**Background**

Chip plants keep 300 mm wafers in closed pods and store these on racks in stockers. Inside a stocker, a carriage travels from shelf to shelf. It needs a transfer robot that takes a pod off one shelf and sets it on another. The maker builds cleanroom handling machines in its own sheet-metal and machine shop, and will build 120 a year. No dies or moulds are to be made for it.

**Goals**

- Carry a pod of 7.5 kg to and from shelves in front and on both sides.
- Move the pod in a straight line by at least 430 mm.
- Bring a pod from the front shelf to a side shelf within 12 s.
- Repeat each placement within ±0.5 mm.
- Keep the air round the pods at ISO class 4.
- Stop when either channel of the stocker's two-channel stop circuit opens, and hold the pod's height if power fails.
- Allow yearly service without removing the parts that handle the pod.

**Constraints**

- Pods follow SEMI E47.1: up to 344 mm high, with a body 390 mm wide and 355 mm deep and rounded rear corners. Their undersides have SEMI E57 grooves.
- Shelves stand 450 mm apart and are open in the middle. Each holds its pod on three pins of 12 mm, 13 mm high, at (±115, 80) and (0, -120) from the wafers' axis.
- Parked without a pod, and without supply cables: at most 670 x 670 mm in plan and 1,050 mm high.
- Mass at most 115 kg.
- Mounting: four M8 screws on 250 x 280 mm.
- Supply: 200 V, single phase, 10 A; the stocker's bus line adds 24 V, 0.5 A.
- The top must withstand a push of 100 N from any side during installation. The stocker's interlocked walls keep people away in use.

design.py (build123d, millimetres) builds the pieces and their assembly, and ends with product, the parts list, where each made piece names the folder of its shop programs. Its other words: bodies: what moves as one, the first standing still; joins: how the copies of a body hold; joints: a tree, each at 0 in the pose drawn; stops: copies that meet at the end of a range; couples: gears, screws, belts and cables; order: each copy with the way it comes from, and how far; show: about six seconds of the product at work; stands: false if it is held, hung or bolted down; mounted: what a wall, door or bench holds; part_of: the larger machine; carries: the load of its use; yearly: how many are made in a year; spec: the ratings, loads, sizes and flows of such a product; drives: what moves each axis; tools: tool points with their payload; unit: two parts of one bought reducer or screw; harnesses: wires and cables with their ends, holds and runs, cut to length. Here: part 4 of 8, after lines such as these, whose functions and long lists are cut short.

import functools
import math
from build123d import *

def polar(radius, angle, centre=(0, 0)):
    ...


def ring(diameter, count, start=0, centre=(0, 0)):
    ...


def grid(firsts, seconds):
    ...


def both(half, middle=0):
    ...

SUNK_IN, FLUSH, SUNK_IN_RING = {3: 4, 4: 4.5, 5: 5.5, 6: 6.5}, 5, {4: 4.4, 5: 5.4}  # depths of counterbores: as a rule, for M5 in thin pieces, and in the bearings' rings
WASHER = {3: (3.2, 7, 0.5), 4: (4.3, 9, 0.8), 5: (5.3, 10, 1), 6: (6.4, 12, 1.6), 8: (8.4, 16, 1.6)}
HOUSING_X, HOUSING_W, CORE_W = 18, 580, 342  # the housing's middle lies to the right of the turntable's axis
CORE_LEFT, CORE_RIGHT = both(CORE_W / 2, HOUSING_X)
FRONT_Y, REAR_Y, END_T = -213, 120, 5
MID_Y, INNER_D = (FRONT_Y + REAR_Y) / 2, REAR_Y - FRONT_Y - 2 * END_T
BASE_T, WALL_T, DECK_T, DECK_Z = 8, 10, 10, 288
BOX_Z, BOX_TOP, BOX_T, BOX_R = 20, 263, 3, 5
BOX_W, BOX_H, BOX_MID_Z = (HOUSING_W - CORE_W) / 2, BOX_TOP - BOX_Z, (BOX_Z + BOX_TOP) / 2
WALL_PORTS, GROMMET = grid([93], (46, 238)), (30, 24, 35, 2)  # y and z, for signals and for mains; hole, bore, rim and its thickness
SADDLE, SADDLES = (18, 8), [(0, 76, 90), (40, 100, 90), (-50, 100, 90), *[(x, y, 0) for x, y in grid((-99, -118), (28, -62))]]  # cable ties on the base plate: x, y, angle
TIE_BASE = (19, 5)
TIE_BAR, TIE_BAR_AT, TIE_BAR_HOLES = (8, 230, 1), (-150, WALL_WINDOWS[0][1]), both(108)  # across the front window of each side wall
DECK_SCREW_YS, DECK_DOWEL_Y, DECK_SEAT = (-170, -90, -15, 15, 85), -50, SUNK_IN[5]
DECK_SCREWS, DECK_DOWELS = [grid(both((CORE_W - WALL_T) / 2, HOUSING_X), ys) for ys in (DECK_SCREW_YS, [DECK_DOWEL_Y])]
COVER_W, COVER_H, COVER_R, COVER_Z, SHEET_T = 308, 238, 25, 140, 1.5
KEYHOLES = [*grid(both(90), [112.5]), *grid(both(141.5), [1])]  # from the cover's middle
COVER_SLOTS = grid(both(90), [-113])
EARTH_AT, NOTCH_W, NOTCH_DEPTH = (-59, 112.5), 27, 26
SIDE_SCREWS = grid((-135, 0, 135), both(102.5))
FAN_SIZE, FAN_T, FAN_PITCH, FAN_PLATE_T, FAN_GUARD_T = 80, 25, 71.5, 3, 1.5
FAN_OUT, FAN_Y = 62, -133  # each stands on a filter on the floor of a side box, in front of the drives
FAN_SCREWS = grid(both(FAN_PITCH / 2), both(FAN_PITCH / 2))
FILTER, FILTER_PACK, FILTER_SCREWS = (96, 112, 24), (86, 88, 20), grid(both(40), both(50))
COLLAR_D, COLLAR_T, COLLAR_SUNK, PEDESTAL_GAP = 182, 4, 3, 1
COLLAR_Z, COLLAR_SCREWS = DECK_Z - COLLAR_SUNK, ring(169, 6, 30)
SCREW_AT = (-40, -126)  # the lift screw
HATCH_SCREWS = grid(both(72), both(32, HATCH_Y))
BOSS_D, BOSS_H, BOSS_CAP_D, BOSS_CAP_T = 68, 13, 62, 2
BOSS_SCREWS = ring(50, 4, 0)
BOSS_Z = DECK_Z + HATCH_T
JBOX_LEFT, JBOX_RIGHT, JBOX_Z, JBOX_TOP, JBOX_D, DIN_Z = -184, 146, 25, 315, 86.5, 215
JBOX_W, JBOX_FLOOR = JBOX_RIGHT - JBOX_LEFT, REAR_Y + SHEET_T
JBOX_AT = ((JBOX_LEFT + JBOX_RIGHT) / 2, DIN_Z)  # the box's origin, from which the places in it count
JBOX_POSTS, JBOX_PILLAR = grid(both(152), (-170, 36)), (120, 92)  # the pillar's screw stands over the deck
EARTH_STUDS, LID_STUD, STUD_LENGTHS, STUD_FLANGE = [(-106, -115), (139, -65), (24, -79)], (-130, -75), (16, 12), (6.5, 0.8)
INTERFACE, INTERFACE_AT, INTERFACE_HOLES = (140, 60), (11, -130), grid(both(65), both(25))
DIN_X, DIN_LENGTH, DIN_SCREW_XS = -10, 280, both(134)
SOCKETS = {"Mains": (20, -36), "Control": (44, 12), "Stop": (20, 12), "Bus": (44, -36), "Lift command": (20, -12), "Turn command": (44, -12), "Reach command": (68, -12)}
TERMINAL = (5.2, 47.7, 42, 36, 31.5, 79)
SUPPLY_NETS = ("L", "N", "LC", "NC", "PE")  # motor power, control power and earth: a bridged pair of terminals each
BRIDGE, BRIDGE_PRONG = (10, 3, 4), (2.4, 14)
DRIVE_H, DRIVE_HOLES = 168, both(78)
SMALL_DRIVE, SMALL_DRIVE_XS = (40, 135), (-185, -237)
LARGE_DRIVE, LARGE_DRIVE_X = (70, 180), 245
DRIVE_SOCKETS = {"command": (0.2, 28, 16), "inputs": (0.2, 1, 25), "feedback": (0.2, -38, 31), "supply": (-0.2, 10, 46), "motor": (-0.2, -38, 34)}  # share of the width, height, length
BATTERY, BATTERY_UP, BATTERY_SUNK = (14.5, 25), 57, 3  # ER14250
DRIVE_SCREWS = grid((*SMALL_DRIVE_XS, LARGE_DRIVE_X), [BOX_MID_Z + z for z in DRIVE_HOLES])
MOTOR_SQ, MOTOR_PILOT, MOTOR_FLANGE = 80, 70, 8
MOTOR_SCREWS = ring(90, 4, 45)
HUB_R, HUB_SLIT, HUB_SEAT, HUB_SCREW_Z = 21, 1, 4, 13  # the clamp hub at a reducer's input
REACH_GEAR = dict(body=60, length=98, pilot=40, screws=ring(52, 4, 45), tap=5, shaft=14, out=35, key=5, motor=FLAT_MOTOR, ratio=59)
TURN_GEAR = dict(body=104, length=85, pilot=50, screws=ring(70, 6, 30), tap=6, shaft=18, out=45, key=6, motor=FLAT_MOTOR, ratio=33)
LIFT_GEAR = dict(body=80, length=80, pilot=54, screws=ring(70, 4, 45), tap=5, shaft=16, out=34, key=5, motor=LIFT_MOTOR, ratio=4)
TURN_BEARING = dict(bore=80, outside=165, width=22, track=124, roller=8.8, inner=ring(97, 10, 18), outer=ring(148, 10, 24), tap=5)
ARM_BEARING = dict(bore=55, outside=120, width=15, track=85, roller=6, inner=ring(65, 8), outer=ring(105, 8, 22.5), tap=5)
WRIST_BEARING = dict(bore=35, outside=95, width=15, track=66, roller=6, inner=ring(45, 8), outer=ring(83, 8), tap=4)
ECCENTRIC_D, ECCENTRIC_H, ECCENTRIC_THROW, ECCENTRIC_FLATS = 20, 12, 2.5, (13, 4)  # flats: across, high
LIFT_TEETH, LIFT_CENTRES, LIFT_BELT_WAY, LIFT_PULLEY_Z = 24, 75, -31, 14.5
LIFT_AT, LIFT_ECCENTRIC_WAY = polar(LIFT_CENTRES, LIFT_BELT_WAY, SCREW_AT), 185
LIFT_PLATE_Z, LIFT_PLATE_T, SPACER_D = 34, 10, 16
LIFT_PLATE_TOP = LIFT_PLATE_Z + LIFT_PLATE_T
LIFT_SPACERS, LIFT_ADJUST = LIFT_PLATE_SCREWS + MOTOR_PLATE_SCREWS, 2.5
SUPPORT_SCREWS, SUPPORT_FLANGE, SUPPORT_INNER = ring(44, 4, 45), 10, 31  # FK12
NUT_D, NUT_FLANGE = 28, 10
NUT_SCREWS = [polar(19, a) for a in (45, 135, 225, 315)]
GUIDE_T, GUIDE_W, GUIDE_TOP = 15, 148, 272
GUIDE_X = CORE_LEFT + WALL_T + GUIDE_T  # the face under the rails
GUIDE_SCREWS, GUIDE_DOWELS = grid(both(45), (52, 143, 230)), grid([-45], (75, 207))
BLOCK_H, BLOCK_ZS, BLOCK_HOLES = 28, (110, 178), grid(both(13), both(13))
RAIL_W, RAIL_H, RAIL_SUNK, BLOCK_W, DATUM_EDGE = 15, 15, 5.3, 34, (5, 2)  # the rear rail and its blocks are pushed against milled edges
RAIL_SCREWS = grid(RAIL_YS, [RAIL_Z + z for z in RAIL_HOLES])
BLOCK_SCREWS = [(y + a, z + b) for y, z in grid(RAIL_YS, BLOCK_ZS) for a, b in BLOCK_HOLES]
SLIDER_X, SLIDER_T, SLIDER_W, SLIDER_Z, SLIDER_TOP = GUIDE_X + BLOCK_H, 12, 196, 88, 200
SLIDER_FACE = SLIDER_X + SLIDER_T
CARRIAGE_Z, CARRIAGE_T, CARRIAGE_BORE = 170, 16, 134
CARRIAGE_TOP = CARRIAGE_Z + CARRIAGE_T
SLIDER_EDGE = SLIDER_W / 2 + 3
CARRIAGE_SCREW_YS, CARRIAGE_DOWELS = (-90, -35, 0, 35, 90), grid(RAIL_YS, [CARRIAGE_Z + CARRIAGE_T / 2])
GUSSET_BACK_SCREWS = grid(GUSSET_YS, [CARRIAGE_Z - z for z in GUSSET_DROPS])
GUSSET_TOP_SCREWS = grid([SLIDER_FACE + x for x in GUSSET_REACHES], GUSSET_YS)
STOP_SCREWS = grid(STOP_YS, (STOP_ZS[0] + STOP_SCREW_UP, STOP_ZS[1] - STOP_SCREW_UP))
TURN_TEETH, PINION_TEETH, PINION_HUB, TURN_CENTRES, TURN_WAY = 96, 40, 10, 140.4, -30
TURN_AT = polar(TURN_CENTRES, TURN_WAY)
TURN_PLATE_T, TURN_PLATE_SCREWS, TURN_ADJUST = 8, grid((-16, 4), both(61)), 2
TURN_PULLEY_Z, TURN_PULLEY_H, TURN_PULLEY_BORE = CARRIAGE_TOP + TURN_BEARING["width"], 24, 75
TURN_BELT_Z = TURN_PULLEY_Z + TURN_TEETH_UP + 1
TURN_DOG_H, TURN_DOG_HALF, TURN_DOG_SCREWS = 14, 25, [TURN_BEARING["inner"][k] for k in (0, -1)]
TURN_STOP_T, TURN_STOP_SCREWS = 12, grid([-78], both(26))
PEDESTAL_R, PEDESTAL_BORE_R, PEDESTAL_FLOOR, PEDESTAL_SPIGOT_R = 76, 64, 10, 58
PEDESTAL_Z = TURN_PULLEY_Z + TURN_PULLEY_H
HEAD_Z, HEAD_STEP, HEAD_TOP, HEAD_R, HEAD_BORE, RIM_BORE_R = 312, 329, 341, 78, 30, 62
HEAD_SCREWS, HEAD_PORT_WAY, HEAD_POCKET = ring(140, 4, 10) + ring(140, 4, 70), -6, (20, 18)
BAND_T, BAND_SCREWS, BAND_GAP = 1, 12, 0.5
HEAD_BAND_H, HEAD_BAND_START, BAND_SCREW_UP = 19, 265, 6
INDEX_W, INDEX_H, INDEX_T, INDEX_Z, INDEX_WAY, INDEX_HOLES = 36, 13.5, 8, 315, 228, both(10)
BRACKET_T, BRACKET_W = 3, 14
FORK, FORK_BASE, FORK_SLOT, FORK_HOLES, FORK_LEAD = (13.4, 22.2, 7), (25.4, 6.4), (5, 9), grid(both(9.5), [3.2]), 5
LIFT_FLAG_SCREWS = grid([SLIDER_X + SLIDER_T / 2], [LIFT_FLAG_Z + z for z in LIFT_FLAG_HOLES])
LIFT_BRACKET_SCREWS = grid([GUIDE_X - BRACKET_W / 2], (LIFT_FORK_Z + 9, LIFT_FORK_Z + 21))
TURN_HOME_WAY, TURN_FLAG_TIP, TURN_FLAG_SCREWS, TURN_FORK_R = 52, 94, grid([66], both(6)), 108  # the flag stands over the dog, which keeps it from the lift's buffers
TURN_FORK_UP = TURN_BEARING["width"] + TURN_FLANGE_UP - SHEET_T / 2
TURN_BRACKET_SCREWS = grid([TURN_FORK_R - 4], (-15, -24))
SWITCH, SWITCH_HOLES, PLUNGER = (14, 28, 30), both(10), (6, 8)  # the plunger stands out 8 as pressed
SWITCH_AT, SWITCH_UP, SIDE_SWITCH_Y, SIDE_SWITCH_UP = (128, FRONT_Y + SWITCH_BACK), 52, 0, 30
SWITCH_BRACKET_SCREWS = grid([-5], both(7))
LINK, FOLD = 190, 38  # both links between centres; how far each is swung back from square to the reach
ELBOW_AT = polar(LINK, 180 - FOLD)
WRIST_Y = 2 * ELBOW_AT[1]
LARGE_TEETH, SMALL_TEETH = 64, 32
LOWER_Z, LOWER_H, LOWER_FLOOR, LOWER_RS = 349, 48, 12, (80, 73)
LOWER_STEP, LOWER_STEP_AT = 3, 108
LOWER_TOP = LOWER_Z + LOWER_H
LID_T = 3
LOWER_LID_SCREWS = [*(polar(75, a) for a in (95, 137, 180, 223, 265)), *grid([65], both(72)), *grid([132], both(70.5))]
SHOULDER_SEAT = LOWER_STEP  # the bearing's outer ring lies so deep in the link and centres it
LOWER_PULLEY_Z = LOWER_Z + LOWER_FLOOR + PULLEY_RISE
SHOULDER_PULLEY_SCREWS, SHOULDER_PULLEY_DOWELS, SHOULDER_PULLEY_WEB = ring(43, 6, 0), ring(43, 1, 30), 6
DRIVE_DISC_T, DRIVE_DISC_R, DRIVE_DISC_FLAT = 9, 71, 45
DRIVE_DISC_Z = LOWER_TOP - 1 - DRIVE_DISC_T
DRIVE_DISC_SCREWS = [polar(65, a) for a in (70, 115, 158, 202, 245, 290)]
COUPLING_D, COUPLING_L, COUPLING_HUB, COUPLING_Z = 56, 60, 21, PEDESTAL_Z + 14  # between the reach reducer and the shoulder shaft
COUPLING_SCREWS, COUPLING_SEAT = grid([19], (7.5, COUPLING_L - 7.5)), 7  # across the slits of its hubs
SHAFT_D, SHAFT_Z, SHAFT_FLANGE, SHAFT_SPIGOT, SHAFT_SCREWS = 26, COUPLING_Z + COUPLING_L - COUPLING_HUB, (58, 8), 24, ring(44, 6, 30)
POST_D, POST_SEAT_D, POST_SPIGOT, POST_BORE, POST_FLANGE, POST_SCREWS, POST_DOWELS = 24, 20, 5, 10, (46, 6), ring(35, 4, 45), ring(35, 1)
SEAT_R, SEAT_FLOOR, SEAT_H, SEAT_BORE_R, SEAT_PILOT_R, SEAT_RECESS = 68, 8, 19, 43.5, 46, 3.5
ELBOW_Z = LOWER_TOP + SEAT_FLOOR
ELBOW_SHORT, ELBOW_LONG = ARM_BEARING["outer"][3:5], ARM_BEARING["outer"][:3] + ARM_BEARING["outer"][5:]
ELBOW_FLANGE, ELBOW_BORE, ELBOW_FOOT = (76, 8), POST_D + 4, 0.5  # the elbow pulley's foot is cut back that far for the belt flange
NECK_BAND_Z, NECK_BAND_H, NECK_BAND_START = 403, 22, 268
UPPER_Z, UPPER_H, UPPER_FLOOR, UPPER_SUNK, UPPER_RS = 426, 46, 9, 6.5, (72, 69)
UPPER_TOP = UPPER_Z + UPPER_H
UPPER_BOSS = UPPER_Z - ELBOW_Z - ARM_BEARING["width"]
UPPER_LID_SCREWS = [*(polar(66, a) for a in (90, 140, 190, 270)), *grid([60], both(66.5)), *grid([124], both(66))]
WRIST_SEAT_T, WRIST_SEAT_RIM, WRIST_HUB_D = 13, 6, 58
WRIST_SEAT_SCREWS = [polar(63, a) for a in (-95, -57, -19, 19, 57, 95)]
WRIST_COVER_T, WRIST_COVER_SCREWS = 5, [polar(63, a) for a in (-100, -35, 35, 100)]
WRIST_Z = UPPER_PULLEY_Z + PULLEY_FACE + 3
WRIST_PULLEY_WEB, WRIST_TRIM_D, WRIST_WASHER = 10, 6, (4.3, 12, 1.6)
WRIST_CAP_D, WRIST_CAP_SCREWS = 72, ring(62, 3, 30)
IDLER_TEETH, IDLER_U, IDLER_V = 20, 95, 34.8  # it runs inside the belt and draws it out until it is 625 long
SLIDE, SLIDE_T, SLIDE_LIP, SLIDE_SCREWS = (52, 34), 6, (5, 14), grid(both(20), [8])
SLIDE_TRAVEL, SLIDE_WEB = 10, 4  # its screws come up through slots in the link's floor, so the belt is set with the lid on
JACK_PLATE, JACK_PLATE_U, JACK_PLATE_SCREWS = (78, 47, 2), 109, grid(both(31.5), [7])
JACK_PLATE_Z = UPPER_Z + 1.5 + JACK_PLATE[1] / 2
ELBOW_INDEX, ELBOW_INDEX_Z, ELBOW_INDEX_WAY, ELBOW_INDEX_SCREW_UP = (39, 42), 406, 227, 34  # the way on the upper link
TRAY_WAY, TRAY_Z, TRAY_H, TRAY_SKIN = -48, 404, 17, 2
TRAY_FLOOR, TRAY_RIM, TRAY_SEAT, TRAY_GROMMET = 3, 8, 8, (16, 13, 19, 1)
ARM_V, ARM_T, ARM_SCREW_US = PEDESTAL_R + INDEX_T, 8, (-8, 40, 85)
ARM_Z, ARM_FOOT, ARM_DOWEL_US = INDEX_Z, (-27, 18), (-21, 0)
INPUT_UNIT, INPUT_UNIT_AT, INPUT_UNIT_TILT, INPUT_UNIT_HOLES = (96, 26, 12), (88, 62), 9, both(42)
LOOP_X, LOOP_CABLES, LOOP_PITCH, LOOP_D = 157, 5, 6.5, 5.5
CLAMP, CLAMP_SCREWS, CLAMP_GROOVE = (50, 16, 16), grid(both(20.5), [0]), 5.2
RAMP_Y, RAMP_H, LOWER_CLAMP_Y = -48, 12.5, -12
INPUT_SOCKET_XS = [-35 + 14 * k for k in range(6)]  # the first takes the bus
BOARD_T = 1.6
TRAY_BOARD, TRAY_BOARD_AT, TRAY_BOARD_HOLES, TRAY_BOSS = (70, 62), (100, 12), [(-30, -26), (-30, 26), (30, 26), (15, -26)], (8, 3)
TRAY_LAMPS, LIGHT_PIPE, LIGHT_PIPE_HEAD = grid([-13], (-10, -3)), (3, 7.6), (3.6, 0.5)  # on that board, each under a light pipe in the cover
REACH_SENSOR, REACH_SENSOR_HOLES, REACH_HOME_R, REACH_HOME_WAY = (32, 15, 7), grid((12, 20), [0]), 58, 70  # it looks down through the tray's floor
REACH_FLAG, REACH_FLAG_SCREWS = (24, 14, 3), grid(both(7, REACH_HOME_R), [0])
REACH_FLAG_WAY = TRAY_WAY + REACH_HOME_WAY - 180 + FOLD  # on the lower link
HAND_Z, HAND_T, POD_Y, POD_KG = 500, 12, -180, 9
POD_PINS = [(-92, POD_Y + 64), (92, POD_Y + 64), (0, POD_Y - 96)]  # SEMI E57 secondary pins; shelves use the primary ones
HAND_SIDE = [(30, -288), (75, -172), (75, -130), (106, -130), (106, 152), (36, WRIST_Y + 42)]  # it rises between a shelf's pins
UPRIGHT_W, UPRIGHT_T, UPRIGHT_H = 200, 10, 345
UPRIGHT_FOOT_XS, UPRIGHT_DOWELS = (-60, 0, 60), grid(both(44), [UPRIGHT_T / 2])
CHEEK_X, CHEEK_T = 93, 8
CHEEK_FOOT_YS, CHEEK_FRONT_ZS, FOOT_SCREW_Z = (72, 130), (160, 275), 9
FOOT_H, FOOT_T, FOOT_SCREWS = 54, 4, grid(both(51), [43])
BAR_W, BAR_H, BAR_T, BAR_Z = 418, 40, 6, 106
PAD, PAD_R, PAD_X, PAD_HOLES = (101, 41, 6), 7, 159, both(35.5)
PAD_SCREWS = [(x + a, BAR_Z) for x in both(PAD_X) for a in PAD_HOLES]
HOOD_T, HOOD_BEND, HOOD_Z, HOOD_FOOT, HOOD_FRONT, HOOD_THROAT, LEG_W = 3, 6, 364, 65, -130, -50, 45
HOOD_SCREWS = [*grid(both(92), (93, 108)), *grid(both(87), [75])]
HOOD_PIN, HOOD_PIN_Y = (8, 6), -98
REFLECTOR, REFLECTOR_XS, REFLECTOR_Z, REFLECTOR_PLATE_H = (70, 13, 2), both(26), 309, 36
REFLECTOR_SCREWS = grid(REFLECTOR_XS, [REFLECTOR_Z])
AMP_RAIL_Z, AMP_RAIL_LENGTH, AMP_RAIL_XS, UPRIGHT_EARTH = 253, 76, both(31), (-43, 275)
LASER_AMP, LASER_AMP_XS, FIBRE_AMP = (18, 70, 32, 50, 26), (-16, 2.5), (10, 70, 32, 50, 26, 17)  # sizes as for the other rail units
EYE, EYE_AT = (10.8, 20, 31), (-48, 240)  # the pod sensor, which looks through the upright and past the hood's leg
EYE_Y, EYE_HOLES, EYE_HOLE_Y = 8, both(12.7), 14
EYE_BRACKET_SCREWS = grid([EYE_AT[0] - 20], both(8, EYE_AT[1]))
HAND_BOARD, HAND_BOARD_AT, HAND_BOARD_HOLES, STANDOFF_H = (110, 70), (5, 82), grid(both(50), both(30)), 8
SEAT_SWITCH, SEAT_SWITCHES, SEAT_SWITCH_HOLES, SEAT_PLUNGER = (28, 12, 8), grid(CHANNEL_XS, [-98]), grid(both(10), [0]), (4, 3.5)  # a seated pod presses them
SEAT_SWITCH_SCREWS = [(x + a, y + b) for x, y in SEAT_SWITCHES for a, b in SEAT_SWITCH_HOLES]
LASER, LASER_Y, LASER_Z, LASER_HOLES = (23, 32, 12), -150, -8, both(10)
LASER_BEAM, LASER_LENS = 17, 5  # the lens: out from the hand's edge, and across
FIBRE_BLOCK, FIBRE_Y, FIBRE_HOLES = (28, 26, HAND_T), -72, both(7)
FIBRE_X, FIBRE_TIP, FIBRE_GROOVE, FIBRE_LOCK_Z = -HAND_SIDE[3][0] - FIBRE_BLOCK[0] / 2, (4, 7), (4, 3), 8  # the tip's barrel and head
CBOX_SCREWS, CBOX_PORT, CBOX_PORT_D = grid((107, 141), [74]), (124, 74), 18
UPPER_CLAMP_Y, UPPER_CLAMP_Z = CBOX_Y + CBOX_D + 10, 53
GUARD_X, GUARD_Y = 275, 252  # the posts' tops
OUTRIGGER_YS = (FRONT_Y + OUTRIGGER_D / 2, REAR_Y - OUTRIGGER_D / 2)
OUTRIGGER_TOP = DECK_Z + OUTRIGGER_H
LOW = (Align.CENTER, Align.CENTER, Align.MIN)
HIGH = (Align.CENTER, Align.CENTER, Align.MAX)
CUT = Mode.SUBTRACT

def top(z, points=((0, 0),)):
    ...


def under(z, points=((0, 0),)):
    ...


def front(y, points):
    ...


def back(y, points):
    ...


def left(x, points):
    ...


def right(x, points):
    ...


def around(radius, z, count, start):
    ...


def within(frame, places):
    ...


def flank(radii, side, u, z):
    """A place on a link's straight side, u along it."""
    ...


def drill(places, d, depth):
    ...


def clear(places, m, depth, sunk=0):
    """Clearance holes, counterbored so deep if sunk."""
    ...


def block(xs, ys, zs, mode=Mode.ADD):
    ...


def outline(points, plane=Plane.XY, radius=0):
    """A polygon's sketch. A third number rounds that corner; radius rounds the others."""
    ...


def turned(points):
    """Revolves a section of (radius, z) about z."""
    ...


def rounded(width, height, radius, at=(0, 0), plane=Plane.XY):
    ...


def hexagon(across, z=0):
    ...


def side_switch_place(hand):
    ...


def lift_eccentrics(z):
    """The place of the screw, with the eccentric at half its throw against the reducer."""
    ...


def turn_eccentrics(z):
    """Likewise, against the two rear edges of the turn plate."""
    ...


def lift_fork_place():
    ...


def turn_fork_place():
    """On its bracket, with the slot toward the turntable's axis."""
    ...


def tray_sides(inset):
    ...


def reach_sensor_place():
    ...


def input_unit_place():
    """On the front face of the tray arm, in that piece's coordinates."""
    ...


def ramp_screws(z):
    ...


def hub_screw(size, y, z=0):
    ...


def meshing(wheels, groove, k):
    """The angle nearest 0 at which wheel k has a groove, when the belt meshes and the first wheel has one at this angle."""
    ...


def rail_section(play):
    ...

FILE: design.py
def make_guide_block():
    with BuildPart() as carriage:
        block((4.3, BLOCK_H), both(BLOCK_W / 2), both(19.7))
        block((4.3, BLOCK_H - 1.2), both(16.5), both(30.7))  # end caps and wipers
        with Locations((20, 0, 30.7)):  # grease nipple
            Cylinder(2.5, 1.6, align=LOW)
            Cylinder(1.5, 5.3, align=LOW)
        extrude(rail_section(0.15), 31, both=True, mode=CUT)
        drill(right(BLOCK_H, BLOCK_HOLES), 4, 5)
    return carriage.part


def servo_drive(size):
    width, depth = size
    with BuildPart() as drive:
        Box(width, DRIVE_H, 3, align=LOW)
        Box(width, DRIVE_H - 25, depth, align=LOW)
        with Locations((0, 0, 5)), GridLocations(width / 6, 1, 5, 1):  # heat sink
            Box(width / 10, DRIVE_H, 42, align=LOW, mode=CUT)
        for x, y, length in DRIVE_SOCKETS.values():
            block(both(6, x * width), both(length / 2, y), (depth - 2, depth), CUT)
        drill(right(BATTERY[1] / 2, [(BATTERY_UP, depth - BATTERY_SUNK)]), *BATTERY)  # the battery's holder, with a slit along each side
        for y in both(BATTERY[0] / 2 + 2, BATTERY_UP):
            block(both(BATTERY[1] / 2), both(0.75, y), (depth - 12, depth), CUT)
        drill(top(3, grid([0], DRIVE_HOLES)), 5, 3)
    return drive.part


def make_battery():
    with BuildPart() as cell:
        Cylinder(BATTERY[0] / 2, BATTERY[1], rotation=(0, 90, 0))
        chamfer(cell.edges().filter_by(GeomType.CIRCLE), 0.6)
    return cell.part


def make_fan_filter():
    """It keeps the dust of belts and screw out of the room."""
    with BuildPart() as cassette:
        extrude(rounded(*FILTER[:2], 3), FILTER[2])
        extrude(rounded(*FILTER_PACK[:2], 1), FILTER[2], mode=CUT)
        extrude(rounded(*FILTER_PACK[:2], 1, plane=Plane.XY.offset(FILTER[2] / 2)), FILTER_PACK[2] / 2, both=True)
        clear(under(0, FILTER_SCREWS), 3, FILTER[2])
    return cassette.part


def make_fan_guard():
    with BuildPart() as guard:
        extrude(rounded(FAN_SIZE, FAN_SIZE, 3.5), FAN_GUARD_T)
        for radius in range(11, 33, 7):
            revolve(outline(grid((radius, radius + 5), [0]) + grid((radius + 5, radius), [FAN_GUARD_T]), Plane.XZ), Axis.Z, mode=CUT)
        for turn in (45, 135):
            Box(78, 3, FAN_GUARD_T, rotation=(0, 0, turn), align=LOW)
        drill(under(0, FAN_SCREWS), 4.3, FAN_GUARD_T)
    return guard.part


def grommet(panel, size=GROMMET):
    hole, bore, rim, lip = size
    with BuildPart() as rubber:
        turned([(bore / 2, -lip, 0.75 * lip), (rim / 2, -lip, lip / 2), (rim / 2, 0), (hole / 2, 0), (hole / 2, panel), (rim / 2, panel), (rim / 2, panel + lip, lip / 2), (bore / 2, panel + lip, 0.75 * lip)])
    return rubber.part


def make_home_sensor():
    """A light barrier across a slot that is open toward +y."""
    width, length, thickness = FORK
    with BuildPart() as fork:
        block(both(FORK_BASE[0] / 2), (0, FORK_BASE[1]), (0, thickness))
        block(both(width / 2), (0, length), (0, thickness))
        block(both(FORK_SLOT[0] / 2), (length - FORK_SLOT[1], length), (0, thickness), CUT)
        drill(under(0, FORK_HOLES), 3.2, thickness)
    return fork.part


def make_cover_switch():
    with BuildPart() as body:
        Box(*SWITCH)
        fillet(body.edges().filter_by(Axis.X), 1.5)
        drill(front(-SWITCH[1] / 2, [(0, 0)]), PLUNGER[0] + 0.2, 14)
        drill(left(-SWITCH[0] / 2, grid([0], SWITCH_HOLES)), 3.2, SWITCH[0])
    return body.part


def make_cover_switch_plunger():
    with BuildPart() as plunger:
        turned([(0, -12), (PLUNGER[0] / 2, -12), (PLUNGER[0] / 2, PLUNGER[1], 2), (0, PLUNGER[1])])
    return plunger.part


def make_reach_sensor():
    """Its sensing face lies about the origin and looks down."""
    length, width, height = REACH_SENSOR
    with BuildPart() as body:
        extrude(rounded(length, width, 1.5, ((length - width) / 2, 0)), height)
        clear(top(height, REACH_SENSOR_HOLES), 3, height)
    return body.part


def make_seat_switch():
    length, width, height = SEAT_SWITCH
    with BuildPart() as body:
        extrude(rounded(length, width, 3), -height)
        drill(top(0), SEAT_PLUNGER[0] + 0.1, height - 1)
        clear(top(0, SEAT_SWITCH_HOLES), 3, height, sunk=height / 2)
    return body.part


def make_seat_switch_plunger():
    diameter, out = SEAT_PLUNGER
    with BuildPart() as plunger:
        turned([(0, -3), (diameter / 2, -3), (diameter / 2, out, 1.5), (0, out)])
    return plunger.part


def make_fibre_tip():
    with BuildPart() as tip:
        Cylinder(FIBRE_TIP[0] / 2, FIBRE_BLOCK[2], align=LOW)
        Cylinder(FIBRE_TIP[1] / 2, FIBRE_GROOVE[1], align=LOW)
    return tip.part


def make_fan_frame():
    with BuildPart() as frame:
        extrude(rounded(FAN_SIZE, FAN_SIZE, 3.5), FAN_T)
        drill(under(0), 76.4, FAN_T)
        for turn in (0, 90):
            Box(78, 4, 3, rotation=(0, 0, turn), align=LOW)
        Cylinder(17.5, 3, align=LOW)
        Cylinder(4, 18, align=LOW)
        drill(under(0, FAN_SCREWS), 4.3, FAN_T)
    return frame.part


def make_fan_rotor():
    with BuildPart() as rotor:
        turned([(4.05, 3.4), (17.5, 3.4), (17.5, FAN_T - 0.5), (0, FAN_T - 0.5), (0, 18.1), (4.05, 18.1)])
        with Locations((0, 0, 14)), PolarLocations(25.5, 7):
            Box(21, 1.2, 20, rotation=(40, 0, 0))
    return rotor.part


def din_rail(length, holes):  # EN 60715, 35 x 7.5
    half = [(13.5, 0), (13.5, 6.5), (17.5, 6.5), (17.5, 7.5), (12.5, 7.5), (12.5, 1)]
    with BuildPart() as rail:
        extrude(outline(half + [(-y, z) for y, z in half[::-1]], Plane.YZ), length / 2, both=True)
        clear(top(1, grid(holes, [0])), 4, 1)
    return rail.part


def rail_unit(size):
    """A unit that clips on a 35 mm rail whose foot is z = 0."""
    width, height, depth, nose, shoulder = size[:5]
    with BuildPart() as unit:
        block(both(width / 2), both(height / 2), (2, 7.5 + shoulder))
        block(both(width / 2), both(nose / 2), (2, 7.5 + depth))
        block(both(width), both(17), (0, 7.5), CUT)
        block(both(width), both(17.55), (6.45, 7.5), CUT)
        for y in both(height / 2):  # wire entries
            block(both(0.3 * width), both(6, y), both(3.5, 7.5 + 0.55 * shoulder), CUT)
    return unit.part


def make_terminal():
    body, nose = rail_unit(TERMINAL), 7.5 + TERMINAL[2]
    with BuildPart() as terminal:
        add(body)
        block(both(TERMINAL[0]), both(BRIDGE[1] / 2), (nose - BRIDGE[2], nose), CUT)
        drill(top(nose), *BRIDGE_PRONG)
    return terminal.part


def make_terminal_bridge():
    with BuildPart() as bridge:
        Box(*BRIDGE, align=HIGH)
        with GridLocations(TERMINAL[0], 1, 2, 1):
            Cylinder(BRIDGE_PRONG[0] / 2, BRIDGE_PRONG[1], align=HIGH)
    return bridge.part


def make_elbow_plug():
    radius = POST_BORE / 2 + 0.04
    with BuildPart() as bung:
        turned([(0, -1.5), (radius + 2, -1.5), (radius + 2, 0), (radius, 0), (radius, 7), (radius - 0.5, 8), (radius - 1, 8), (radius - 1, 0), (0, 0)])
    return bung.part


def make_light_pipe():
    (d, length), (head_d, head_t) = LIGHT_PIPE, LIGHT_PIPE_HEAD
    with BuildPart() as pipe:
        Cylinder(d / 2, length, align=HIGH)
        Cylinder(head_d / 2, head_t, align=LOW)
    return pipe.part


def socket(contacts, contact_d, key_way, male):
    with BuildPart() as body:
        extrude(hexagon(18), 3)
        Cylinder(8, 10, align=HIGH)
        Cylinder(6.5, 13, align=LOW)
        drill(top(13), 8.4 if male else 11, 9)
        if not male:
            Cylinder(4, 13, align=LOW)  # insert
        with Locations(*top(4, ring(5, contacts))):
            Cylinder(contact_d / 2, 7 if male else 9, align=LOW, mode=Mode.ADD if male else CUT)
        with Locations(*top(4, [polar(4.1, key_way)])):
            Cylinder(0.7, 9, align=LOW, mode=Mode.ADD if male else CUT)
    return body.part


def make_socket_nut():
    with BuildPart() as nut:
        extrude(hexagon(19), 2.8)
        drill(under(0), 16, 2.8)
    return nut.part


def make_input_unit():
    length, height, depth = INPUT_UNIT
    with BuildPart() as unit:
        Box(length, height, depth, align=LOW)
        for y in (-6.5, 0, 6.5):
            block(both(length / 2 - 11), both(0.8, y), (depth - 1, depth), CUT)
        for x in INPUT_SOCKET_XS:
            block(both(5, x), (-height / 2 - 3, 0), (2, depth - 2))
        clear(under(0, grid(INPUT_UNIT_HOLES, [0])), 3, depth)
    return unit.part


def sensor(size, holes):
    """A block about the origin that looks along -y; its screws run along x."""
    with BuildPart() as body:
        Box(*size)
        fillet(body.edges().filter_by(Axis.X), 0.8)
        block(both(0.36 * size[0]), both(0.5, -size[1] / 2), both(0.3 * size[2]), CUT)  # window
        drill(right(size[0] / 2, holes), 3.2, size[0])
    return body.part


def make_laser_head():
    """It sends and receives along -y through one lens."""
    width, length, _ = LASER
    with BuildPart() as body:
        Box(*LASER)
        fillet(body.edges().filter_by(Axis.X), 0.8)
        drill(front(-length / 2, [(LASER_BEAM - width / 2, 0)]), LASER_LENS, 0.5)
        drill(right(width / 2, grid(LASER_HOLES, [0])), 3.2, width)
    return body.part


def tie_mount(size, screwed=True):
    width, height = size
    with BuildPart() as mount:
        extrude(rounded(width, width, 2), height)
        block(both(width), both(2.5), (height - 4, height - 2), CUT)
        if screwed:
            clear(top(height), 3, height, sunk=height - 2)
        else:
            block(both(2.5), both(width), (height - 4, height - 2), CUT)
    return mount.part


# ================================================================ places
CAP, BUTTON, SUNK = "ISO4762", "ISO7380", "ISO10642"
FLIP = Rot(180, 0, 0)
COVER = front(FRONT_Y, [(HOUSING_X, COVER_Z)])[0]
SIDES = [Pos(CORE_LEFT, MID_Y, BOX_MID_Z) * Rot(0, 0, 180), Pos(CORE_RIGHT, MID_Y, BOX_MID_Z)]
SIDE_COVERS = [Pos(x, MID_Y, BOX_MID_Z) * Plane.YZ.location for x in (CORE_LEFT - BOX_W - SHEET_T, CORE_RIGHT + BOX_W)]
FILTERS = [Pos(x, FAN_Y, BOX_Z + BOX_T) for x in (CORE_LEFT - FAN_OUT, CORE_RIGHT + FAN_OUT)]
FANS = [place * Pos(0, 0, FILTER[2] + FAN_PLATE_T) for place in FILTERS]
FAN_SEATS = [seat for fan in FANS for seat in within(fan, top(FAN_T + FAN_GUARD_T, FAN_SCREWS))]
SWITCH_FEET = [Pos(*SWITCH_AT, BASE_T), *(side * side_switch_place(hand) for side, hand in zip(SIDES, (-1, 1)))]
SWITCHES = [foot * Pos(0, 0, up) for foot, up in zip(SWITCH_FEET, (SWITCH_UP, SIDE_SWITCH_UP, SIDE_SWITCH_UP))]
JBOX = Pos(JBOX_AT[0], REAR_Y, JBOX_AT[1])
DIN = JBOX * back(SHEET_T, [(DIN_X, 0)])[0]
SCREW = Pos(*SCREW_AT)
LIFT_DRIVE = Pos(*LIFT_AT, LIFT_PLATE_TOP) * Rot(0, 0, 90) * FLIP
TURN_DRIVE = Pos(*TURN_AT, CARRIAGE_TOP) * Rot(0, 0, TURN_WAY)
REACH_DRIVE = Pos(0, 0, PEDESTAL_Z - 2)
ECCENTRICS = lift_eccentrics(LIFT_PLATE_TOP) + within(TURN_DRIVE, turn_eccentrics(0))
LIFT_INPUT, TURN_INPUT, REACH_INPUT = [drive * Pos(0, 0, -gear["length"]) for drive, gear in ((LIFT_DRIVE, LIFT_GEAR), (TURN_DRIVE, TURN_GEAR), (REACH_DRIVE, REACH_GEAR))]
TURN_WHEELS = [((0, 0), TURN_TEETH), (TURN_AT, PINION_TEETH)]
LOWER_WHEELS = [((LINK, 0), SMALL_TEETH), ((IDLER_U, IDLER_V), IDLER_TEETH), ((0, 0), LARGE_TEETH)]
UPPER_WHEELS = [((0, 0), SMALL_TEETH), ((IDLER_U, -IDLER_V), IDLER_TEETH), ((LINK, 0), LARGE_TEETH)]
# The large pulleys are turned by so much on their screws, so that the belts mesh with the hand square to its stroke.
SHOULDER_CLOCK, WRIST_CLOCK = meshing(LOWER_WHEELS, 2 * FOLD, 2) + (180 - FOLD) % (360 / LARGE_TEETH), meshing(UPPER_WHEELS, -2 * FOLD, 2) + FOLD % (360 / LARGE_TEETH)
WRIST_PULLEY_HOLES = [polar(math.hypot(x, y), math.degrees(math.atan2(y, x)) - WRIST_CLOCK) for x, y in WRIST_BEARING["inner"]]
LIFT_PINION, SCREW_PULLEY = Pos(*LIFT_AT, LIFT_PULLEY_Z) * Rot(0, 0, 90), Pos(*SCREW_AT, LIFT_PULLEY_Z)
TURN_PINION = Pos(*TURN_AT, TURN_BELT_Z - 1) * Rot(0, 0, meshing(TURN_WHEELS, 0, 1))
LOWER = Rot(0, 0, 180 - FOLD)
ELBOW = LOWER * Pos(LINK, 0, 0)
COUPLING = Pos(0, 0, COUPLING_Z) * Rot(0, 0, -FOLD)
UPPER = Pos(*ELBOW_AT) * Rot(0, 0, FOLD)
WRIST = Pos(0, WRIST_Y, 0)
WRIST_SEAT = UPPER * Pos(LINK, 0, 0)
IDLERS = [LOWER * Pos(IDLER_U, IDLER_V, LOWER_Z + LOWER_FLOOR), UPPER * Pos(IDLER_U, -IDLER_V, UPPER_Z + UPPER_FLOOR) * Rot(0, 0, 180)]

IDLER_WHEELS = [idler * Pos(0, 0, SLIDE_T) * Rot(0, 0, meshing(wheels, groove, 1)) for idler, wheels, groove in zip(IDLERS, (LOWER_WHEELS, UPPER_WHEELS), both(-2 * FOLD))]
SLIDE_SEATS = [within(idler, under(-SLIDE_WEB, SLIDE_SCREWS)) for idler in IDLERS]
JACK_FACE = UPPER * flank(UPPER_RS, -1, JACK_PLATE_U, JACK_PLATE_Z)
TRAY = Rot(0, 0, TRAY_WAY) * Pos(0, 0, TRAY_Z)
TRAY_ARM = Rot(0, 0, TRAY_WAY) * Pos(0, ARM_V, ARM_Z)
HAND = Pos(0, 0, HAND_Z)
CLAMPS = [Pos(LOOP_X, LOWER_CLAMP_Y, TRAY_Z + TRAY_H + RAMP_H + SHEET_T), HAND * Pos(LOOP_X, UPPER_CLAMP_Y, UPPER_CLAMP_Z)]
TRAY_CARD = TRAY * Pos(*TRAY_BOARD_AT, TRAY_FLOOR + TRAY_BOSS[1])
HAND_CARD = HAND * back(UPRIGHT_T + STANDOFF_H, [HAND_BOARD_AT])[0]
AMP_RAIL = HAND * back(UPRIGHT_T, [(0, AMP_RAIL_Z)])[0]
AMPLIFIERS = {**{f"Laser amplifier-{k}": (*LASER_AMP, x) for k, x in enumerate(LASER_AMP_XS, 1)}, "Fibre amplifier-1": FIBRE_AMP}
LASER_X, CHEEK_FACE = HAND_SIDE[1][0], CHEEK_X + CHEEK_T / 2
POST_FEET = [Pos(side * GUARD_X, y, OUTRIGGER_TOP) * Rot(0, 0, 90 + side * 90) for y in OUTRIGGER_YS for side in (-1, 1)]
POST_TOPS = [(x, y) for y in both(GUARD_Y) for x in both(GUARD_X)]
FLOOR_TIES = [Pos(x, y, BASE_T) * Rot(0, 0, angle) for x, y, angle in SADDLES]
TIE_BARS = [Pos(x, *TIE_BAR_AT) * Rot(0, 0, turn) for x, turn in zip(both(CORE_W / 2 - WALL_T - TIE_BAR[0] / 2, HOUSING_X), (0, 180))]
# Self-adhesive tie bases: the copy that each is stuck to, and its place.
TIE_BASES = {
    **{name: ("Rear plate-1", front(REAR_Y - END_T, [at])[0])
       for name, at in {"fork": (112, 185), "high right": (142, 238), "high middle": (30, 258), "high left": (-90, 258), "bus": (-65, 100), "low right": (150, 50)}.items()},
    **{name: ("Junction box-1", back(JBOX_FLOOR, [at])[0]) for name, at in {"riser": (114, 250), "top middle": (10, 288), "top left": (-75, 288), "top corner": (-132, 290), "box bus": (-45, 140)}.items()},
    **{f"{side} sockets": ("Junction box-1", left(JBOX_RIGHT - SHEET_T, [(y, 115)])[0]) for side, y in (("right", 160), ("left", 184))},
    "rail end": ("Junction box-1", right(JBOX_LEFT + SHEET_T, [(168, 210)])[0]),
    **{name: ("Junction box-1", Pos(*at, JBOX_Z + SHEET_T)) for name, at in {"low middle": (45, 180), "low left": (-50, 180), "low sensor": (-50, 156)}.items()},
    **{f"{side} {name}": (copy, place)
       for side, box, wall, face, x, out, front_y in (("left", "Left side box-1", "Side wall-1", left, CORE_LEFT, -1, -35), ("right", "Right side box-1", "Side wall-2", right, CORE_RIGHT, 1, -80))
       for name, copy, place in (("floor", box, Pos(x + 19 * out, 48, BOX_Z + BOX_T)),
                                 *zip(("rear roof", "front roof"), 2 * [box], under(BOX_TOP - BOX_T, grid([x + 40 * out], (45, front_y)))),
                                 *zip(("sill", "wall"), 2 * [wall], face(x, [(-40, 36), (-82, 95)])))},
    "window": ("Side wall-2", right(CORE_RIGHT, [(-105, 33)])[0]),
    "tray arm": ("Tray arm-1", TRAY_ARM * back(ARM_T, [(115, 64)])[0]),
    "drum": ("Pedestal-1", Rot(0, 0, HEAD_PORT_WAY) * left(math.sqrt(PEDESTAL_BORE_R**2 - TIE_BASE[0]**2 / 4), [(0, HEAD_Z - 36)])[0]),
    **{name: ("Carriage plate-1", place * Rot(0, 0, TURN_HOME_WAY)) for name, place in {"over": Pos(108, 42, CARRIAGE_TOP), "under": under(CARRIAGE_Z, [(152, 4)])[0]}.items()},
    **{name: ("Upright-1", HAND * back(UPRIGHT_T, [at])[0]) for name, at in {"amplifiers": (55, 245), "earth": (-60, 180)}.items()},
    **{name: ("Left cheek-1", HAND * right(CHEEK_T - CHEEK_FACE, [at])[0]) for name, at in {"left foot": (64, 35), "left cheek": (50, 135)}.items()},
    **{name: ("Right cheek-1", HAND * left(CHEEK_FACE - CHEEK_T, [at])[0]) for name, at in {"right foot": (64, 35), "right cheek": (50, 135), "loop": (85, CBOX_PORT[1])}.items()},
}
TERMINALS = [DIN * Pos(TERMINAL[5] + k * TERMINAL[0], 0, 0) for k in range(2 * len(SUPPLY_NETS))]
INTERFACE_CARD = JBOX * back(SHEET_T + STANDOFF_H, [INTERFACE_AT])[0]
EARTH_SEATS = within(JBOX, back(SHEET_T, EARTH_STUDS) + front(JBOX_D - STUD_FLANGE[1], [LID_STUD]))
TURN_HOME = Rot(0, 0, TURN_HOME_WAY) * Pos(0, 0, CARRIAGE_TOP)
FORKS = [lift_fork_place(), TURN_HOME * turn_fork_place()]
LEFT_DRIVE, MIDDLE_DRIVE, RIGHT_DRIVE = front(REAR_Y - END_T, grid((*SMALL_DRIVE_XS[::-1], LARGE_DRIVE_X), [BOX_MID_Z]))
DRIVES = {"Reach": ("Small servo drive-1", MIDDLE_DRIVE, SMALL_DRIVE), "Turn": ("Small servo drive-2", LEFT_DRIVE, SMALL_DRIVE), "Lift": ("Large servo drive-1", RIGHT_DRIVE, LARGE_DRIVE)}
REACH_MOTOR = REACH_INPUT * Rot(0, 0, 180)
SOCKET_FACES = dict(zip(SOCKETS, within(JBOX, right(JBOX_W / 2, SOCKETS.values()))))

# name: standard, thread, length, places of the face under the head
SCREWS = {
    "Cover screw": (BUTTON, 4, 8, within(COVER, top(SHEET_T, KEYHOLES + COVER_SLOTS))),
    "Earth screw": (CAP, 5, 8, within(COVER, top(WASHER[5][2], [EARTH_AT]))),
    "Interface board screw": (BUTTON, 3, 6, within(INTERFACE_CARD, top(BOARD_T, INTERFACE_HOLES))),
    "Switch bracket screw": (CAP, 3, 8, within(SWITCH_FEET[0], top(BRACKET_T, SWITCH_BRACKET_SCREWS))),
    "Side bracket screw": (CAP, 3, 6, [p for foot in SWITCH_FEET[1:] for p in within(foot, top(BRACKET_T, SWITCH_BRACKET_SCREWS))]),
    "Cover switch screw": (CAP, 3, 18, within(SWITCHES[0], left(-SWITCH[0] / 2, grid([0], SWITCH_HOLES)))),
    "Side switch screw": (CAP, 3, 18, [p for switch in SWITCHES[1:] for p in within(switch, left(-SWITCH[0] / 2, grid([0], SWITCH_HOLES)))]),
    "Lift flag screw": (BUTTON, 3, 8, front(-SLIDER_EDGE - SHEET_T, LIFT_FLAG_SCREWS)),
    "Lift bracket screw": (CAP, 3, 8, front(-GUIDE_W / 2 - BRACKET_T, LIFT_BRACKET_SCREWS)),
    "Lift sensor screw": (CAP, 3, 10, within(FORKS[0], top(FORK[2], FORK_HOLES))),
    "Turn flag screw": (BUTTON, 3, 8, under(CARRIAGE_TOP + TURN_FORK_UP - SHEET_T / 2, TURN_FLAG_SCREWS)),
    "Turn bracket screw": (CAP, 3, 8, within(TURN_HOME, top(BRACKET_T, TURN_BRACKET_SCREWS))),
    "Turn sensor screw": (CAP, 3, 10, within(FORKS[1], top(FORK[2], FORK_HOLES))),
    "Side cover screw": (BUTTON, 3, 5, [p for side in SIDES for p in within(side, right(BOX_W + SHEET_T, SIDE_SCREWS))]),
    "Deck screw": (CAP, 5, 12, top(DECK_Z - DECK_SEAT, DECK_SCREWS)),
    "Collar screw": (SUNK, 3, 10, top(COLLAR_Z + COLLAR_T, COLLAR_SCREWS)),
    "Bearing plate screw": (CAP, 8, 16, within(SCREW, top(BOSS_Z + WASHER[8][2], HATCH_SCREWS))),
    "Boss screw": (CAP, 5, 25, within(SCREW, top(BOSS_Z + BOSS_H + BOSS_CAP_T + WASHER[5][2], BOSS_SCREWS))),
    "Fan screw": (CAP, 3, 30, [seat * Pos(0, 0, WASHER[3][2]) for seat in FAN_SEATS]),
    "Filter screw": (CAP, 3, 30, [seat for fan in FANS for seat in within(fan, top(0, FILTER_SCREWS))]),
    "Servo drive screw": (CAP, 4, 8, front(REAR_Y - END_T - 3, DRIVE_SCREWS)),
    "Saddle screw": (BUTTON, 3, 8, [saddle * Pos(0, 0, 2) for saddle in FLOOR_TIES]),
    "Tie bar screw": (BUTTON, 4, 16, [p for bar in TIE_BARS for p in within(bar, right(TIE_BAR[0] / 2, grid([0], TIE_BAR_HOLES)))]),
    "DIN rail screw": (CAP, 4, 8, within(DIN, top(1, grid(DIN_SCREW_XS, [0])))),
    "Junction lid screw": (BUTTON, 4, 8, within(JBOX, back(JBOX_D + SHEET_T, JBOX_POSTS + [JBOX_PILLAR]))),
    "Pillar screw": (BUTTON, 4, 8, within(JBOX, front(0, [JBOX_PILLAR]))),
    "Lift plate screw": (CAP, 6, 45, top(LIFT_PLATE_TOP + WASHER[6][2], LIFT_SPACERS)),
    "Support screw": (CAP, 4, 20, within(SCREW, top(LIFT_PLATE_TOP + SUPPORT_FLANGE, SUPPORT_SCREWS))),
    "Lift reducer screw": (CAP, 5, 20, within(LIFT_DRIVE, top(LIFT_PLATE_T, LIFT_GEAR["screws"]))),
    "Lift eccentric screw": (CAP, 5, 20, lift_eccentrics(LIFT_PLATE_TOP + ECCENTRIC_H)),
    "Lift hub screw": (CAP, 5, 12, within(LIFT_INPUT, hub_screw(LIFT_GEAR, HUB_SEAT))),
    "Lift motor screw": (CAP, 6, 16, within(LIFT_INPUT, under(-MOTOR_FLANGE, MOTOR_SCREWS))),
    "Guide plate screw": (CAP, 6, 20, left(CORE_LEFT, GUIDE_SCREWS)),
    "Rail screw": (CAP, 4, 20, right(GUIDE_X + RAIL_H - RAIL_SUNK, RAIL_SCREWS)),
    "Lift stop screw": (CAP, 6, 25, left(GUIDE_X - GUIDE_T + SUNK_IN[6], STOP_SCREWS)),
    "Block screw": (CAP, 4, 12, right(SLIDER_FACE - SUNK_IN[4], BLOCK_SCREWS)),
    "Carriage screw": (CAP, 6, 16, left(SLIDER_X + SUNK_IN[6], grid(CARRIAGE_SCREW_YS, [CARRIAGE_Z + CARRIAGE_T / 2]))),
    "Gusset back screw": (CAP, 5, 16, left(SLIDER_X + SUNK_IN[5], GUSSET_BACK_SCREWS)),
    "Gusset top screw": (CAP, 5, 25, top(CARRIAGE_TOP, GUSSET_TOP_SCREWS)),
    "Ball nut screw": (CAP, 5, 20, within(SCREW, under(CARRIAGE_Z - NUT_FLANGE, NUT_SCREWS))),
    "Turn bearing screw": (CAP, 5, 30, top(TURN_PULLEY_Z - SUNK_IN_RING[5], TURN_BEARING["outer"])),
    "Turn plate screw": (CAP, 6, 20, within(TURN_DRIVE, top(TURN_PLATE_T + WASHER[6][2], TURN_PLATE_SCREWS))),
    "Turn eccentric screw": (CAP, 5, 20, within(TURN_DRIVE, turn_eccentrics(ECCENTRIC_H))),
    "Turn reducer screw": (CAP, 6, 20, within(TURN_DRIVE, top(TURN_PLATE_T, TURN_GEAR["screws"]))),
    "Turn hub screw": (CAP, 5, 12, within(TURN_INPUT, hub_screw(TURN_GEAR, HUB_SEAT))),
    "Turn motor screw": (CAP, 6, 16, within(TURN_INPUT, under(-MOTOR_FLANGE, MOTOR_SCREWS))),
    "Turn stop screw": (CAP, 5, 20, under(CARRIAGE_Z - TURN_STOP_T, TURN_STOP_SCREWS)),
    "Turn dog screw": (CAP, 5, 16, under(CARRIAGE_TOP - TURN_DOG_H + SUNK_IN[5], TURN_DOG_SCREWS)),
    "Pedestal screw": (CAP, 5, 40, within(REACH_DRIVE, top(PEDESTAL_FLOOR, TURN_BEARING["inner"]))),
    "Reach reducer screw": (CAP, 5, 20, within(REACH_DRIVE, top(PEDESTAL_FLOOR, REACH_GEAR["screws"]))),
    "Reach hub screw": (CAP, 5, 12, within(REACH_INPUT, hub_screw(REACH_GEAR, HUB_SEAT))),
    "Reach motor screw": (CAP, 6, 16, within(REACH_INPUT, under(-MOTOR_FLANGE, MOTOR_SCREWS))),
    "Lower coupling screw": (CAP, 6, 20, within(COUPLING, back(COUPLING_SEAT, COUPLING_SCREWS[:1]))),
    "Upper coupling screw": (CAP, 6, 20, within(COUPLING, back(COUPLING_SEAT, COUPLING_SCREWS[1:]))),
    "Head screw": (CAP, 6, 35, top(HEAD_TOP - SUNK_IN[6], HEAD_SCREWS)),
    "Shoulder bearing screw": (CAP, 5, 20, top(LOWER_Z + SHOULDER_SEAT - SUNK_IN_RING[5], ARM_BEARING["inner"])),
    "Shoulder pulley screw": (CAP, 4, 16, top(LOWER_PULLEY_Z + SHOULDER_PULLEY_WEB, SHOULDER_PULLEY_SCREWS)),
    "Shoulder band screw": (BUTTON, 3, 6, around(HEAD_R + BAND_T, HEAD_STEP + BAND_SCREW_UP, BAND_SCREWS, HEAD_BAND_START)),
    "Turntable block screw": (CAP, 5, 16, within(Rot(0, 0, INDEX_WAY), right(ARM_V - FLUSH, grid(INDEX_HOLES, [INDEX_Z + INDEX_H / 2])))),
    "Tray arm screw": (SUNK, 5, 25, within(TRAY_ARM, back(ARM_T, grid(INDEX_HOLES, [INDEX_H / 2])))),
    "Input unit screw": (BUTTON, 3, 20, within(TRAY_ARM * input_unit_place(), top(INPUT_UNIT[2], grid(INPUT_UNIT_HOLES, [0])))),
    "Tray screw": (CAP, 4, 16, within(TRAY, top(TRAY_SEAT, grid(ARM_SCREW_US, [ARM_V + ARM_T / 2])))),
    "Tray board screw": (BUTTON, 3, 6, within(TRAY_CARD, top(BOARD_T, TRAY_BOARD_HOLES))),
    "Reach sensor screw": (BUTTON, 3, 10, within(TRAY * reach_sensor_place(), top(REACH_SENSOR[2], REACH_SENSOR_HOLES))),
    "Reach flag screw": (SUNK, 3, 6, within(LOWER * Rot(0, 0, REACH_FLAG_WAY), top(LOWER_TOP + LID_T + REACH_FLAG[2], REACH_FLAG_SCREWS))),
    "Tray cover screw": (BUTTON, 3, 8, within(TRAY, tray_sides(0))),
    "Ramp screw": (CAP, 4, 12, ramp_screws(TRAY_Z + TRAY_H + 3)),
    "Lower clamp screw": (BUTTON, 3, 25, within(CLAMPS[0], top(CLAMP[2], CLAMP_SCREWS))),
    "Lower link screw": (CAP, 5, 16, within(LOWER, top(LOWER_Z + LOWER_FLOOR - FLUSH, ARM_BEARING["outer"]))),
    "Shoulder shaft screw": (CAP, 5, 12, within(LOWER, top(DRIVE_DISC_Z + DRIVE_DISC_T - FLUSH, SHAFT_SCREWS))),
    "Drive disc screw": (CAP, 5, 16, within(LOWER, top(DRIVE_DISC_Z + DRIVE_DISC_T - FLUSH, DRIVE_DISC_SCREWS))),
    "Elbow post screw": (CAP, 5, 10, within(ELBOW, under(LOWER_Z + LOWER_STEP + FLUSH, POST_SCREWS))),
    "Lower slide screw": (CAP, 4, 10, [seat * Pos(0, 0, WASHER[4][2]) for seat in SLIDE_SEATS[0]]),
    "Elbow bearing long screw": (CAP, 5, 30, within(ELBOW, top(UPPER_Z - UPPER_BOSS - SUNK_IN_RING[5], ELBOW_LONG))),
    "Elbow bearing short screw": (CAP, 5, 16, within(ELBOW, top(UPPER_Z - UPPER_BOSS - SUNK_IN_RING[5], ELBOW_SHORT))),
    "Elbow band screw": (BUTTON, 3, 5, within(Pos(*ELBOW_AT), around(SEAT_R + BAND_T, NECK_BAND_Z + BAND_SCREW_UP, BAND_SCREWS, NECK_BAND_START))),
    "Lower lid screw": (SUNK, 3, 8, within(LOWER, top(LOWER_TOP + LID_T, LOWER_LID_SCREWS))),
    "Elbow pulley screw": (CAP, 5, 14, within(UPPER, under(ELBOW_Z - ELBOW_FLANGE[1], ARM_BEARING["inner"][::2]))),
    "Upper link screw": (CAP, 5, 16, within(UPPER, top(UPPER_Z + UPPER_FLOOR - UPPER_SUNK, ARM_BEARING["inner"]))),
    "Upper slide screw": (CAP, 4, 10, [seat * Pos(0, 0, WASHER[4][2]) for seat in SLIDE_SEATS[1]]),
    "Jack plate screw": (BUTTON, 4, 10, within(JACK_FACE, top(JACK_PLATE[2], JACK_PLATE_SCREWS))),
    "Elbow block screw": (CAP, 5, 12, within(UPPER * Rot(0, 0, ELBOW_INDEX_WAY), right(UPPER_RS[0] + INDEX_T - FLUSH, grid(INDEX_HOLES, [ELBOW_INDEX_Z + ELBOW_INDEX_SCREW_UP])))),
    "Wrist bearing screw": (CAP, 4, 18, within(WRIST_SEAT, under(WRIST_Z + SUNK_IN_RING[4], WRIST_BEARING["outer"]))),
    "Wrist seat screw": (CAP, 5, 16, within(WRIST_SEAT, top(UPPER_TOP + WRIST_SEAT_RIM, WRIST_SEAT_SCREWS))),
    "Wrist cover screw": (BUTTON, 3, 10, within(WRIST_SEAT, under(UPPER_Z + UPPER_FLOOR - WRIST_COVER_T, WRIST_COVER_SCREWS))),
    "Upper lid screw": (SUNK, 3, 8, within(UPPER, top(UPPER_TOP + LID_T, UPPER_LID_SCREWS))),
    "Wrist pulley screw": (CAP, 4, 18, within(WRIST, under(WRIST_Z - WRIST_PULLEY_WEB - WRIST_WASHER[2], WRIST_BEARING["inner"]))),
    "Hand screw": (CAP, 4, 25, within(WRIST, top(HAND_Z - SUNK_IN[4], WRIST_BEARING["inner"]))),
    "Wrist cap screw": (BUTTON, 3, 6, within(WRIST, top(HAND_Z + SHEET_T, WRIST_CAP_SCREWS))),
    "Pod pin screw": (SUNK, 4, 12, within(HAND, under(-HAND_T, POD_PINS))),
    "Seat switch screw": (BUTTON, 3, 8, top(HAND_Z - SEAT_SWITCH[2] / 2, SEAT_SWITCH_SCREWS)),
    "Hand earth screw": (BUTTON, 4, 10, within(HAND, back(UPRIGHT_T + 1, [UPRIGHT_EARTH]))),
    "Upright screw": (CAP, 5, 16, within(HAND, under(SUNK_IN[5] - HAND_T, grid(UPRIGHT_FOOT_XS, [UPRIGHT_T / 2])))),
    "Cheek foot screw": (CAP, 4, 16, within(HAND, under(SUNK_IN[4] - HAND_T, grid(both(CHEEK_X), CHEEK_FOOT_YS)))),
    "Cheek front screw": (SUNK, 4, 20, within(HAND, front(0, grid(both(CHEEK_X), CHEEK_FRONT_ZS)))),
    "Foot plate long screw": (SUNK, 4, 25, within(HAND, front(-FOOT_T, grid(both(CHEEK_X), [FOOT_SCREW_Z])))),
    "Foot plate short screw": (SUNK, 3, 10, within(HAND, front(-FOOT_T, FOOT_SCREWS))),
    "Pad bar screw": (SUNK, 5, 16, within(HAND, front(-BAR_T, [(0, BAR_Z)]))),
    "Pad screw": (SUNK, 3, 12, within(HAND, front(-BAR_T - PAD[2], PAD_SCREWS))),
    "Hood screw": (BUTTON, 5, 16, within(HAND, front(-BAR_T - HOOD_T, HOOD_SCREWS))),
    "Hood pin screw": (SUNK, 3, 8, within(HAND, top(HOOD_Z + HOOD_T, [(0, HOOD_PIN_Y)]))),
    "Reflector screw": (BUTTON, 3, 10, within(HAND, front(-SHEET_T - REFLECTOR[2], REFLECTOR_SCREWS))),
    "Eye bracket screw": (CAP, 3, 8, within(HAND, back(UPRIGHT_T + BRACKET_T, EYE_BRACKET_SCREWS))),
    "Pod sensor screw": (CAP, 3, 14, within(HAND, right(EYE_AT[0] + EYE[0] / 2, [(EYE_Y + EYE_HOLE_Y, EYE_AT[1] + z) for z in EYE_HOLES]))),
    "Hand board screw": (BUTTON, 3, 6, within(HAND_CARD, top(BOARD_T, HAND_BOARD_HOLES))),
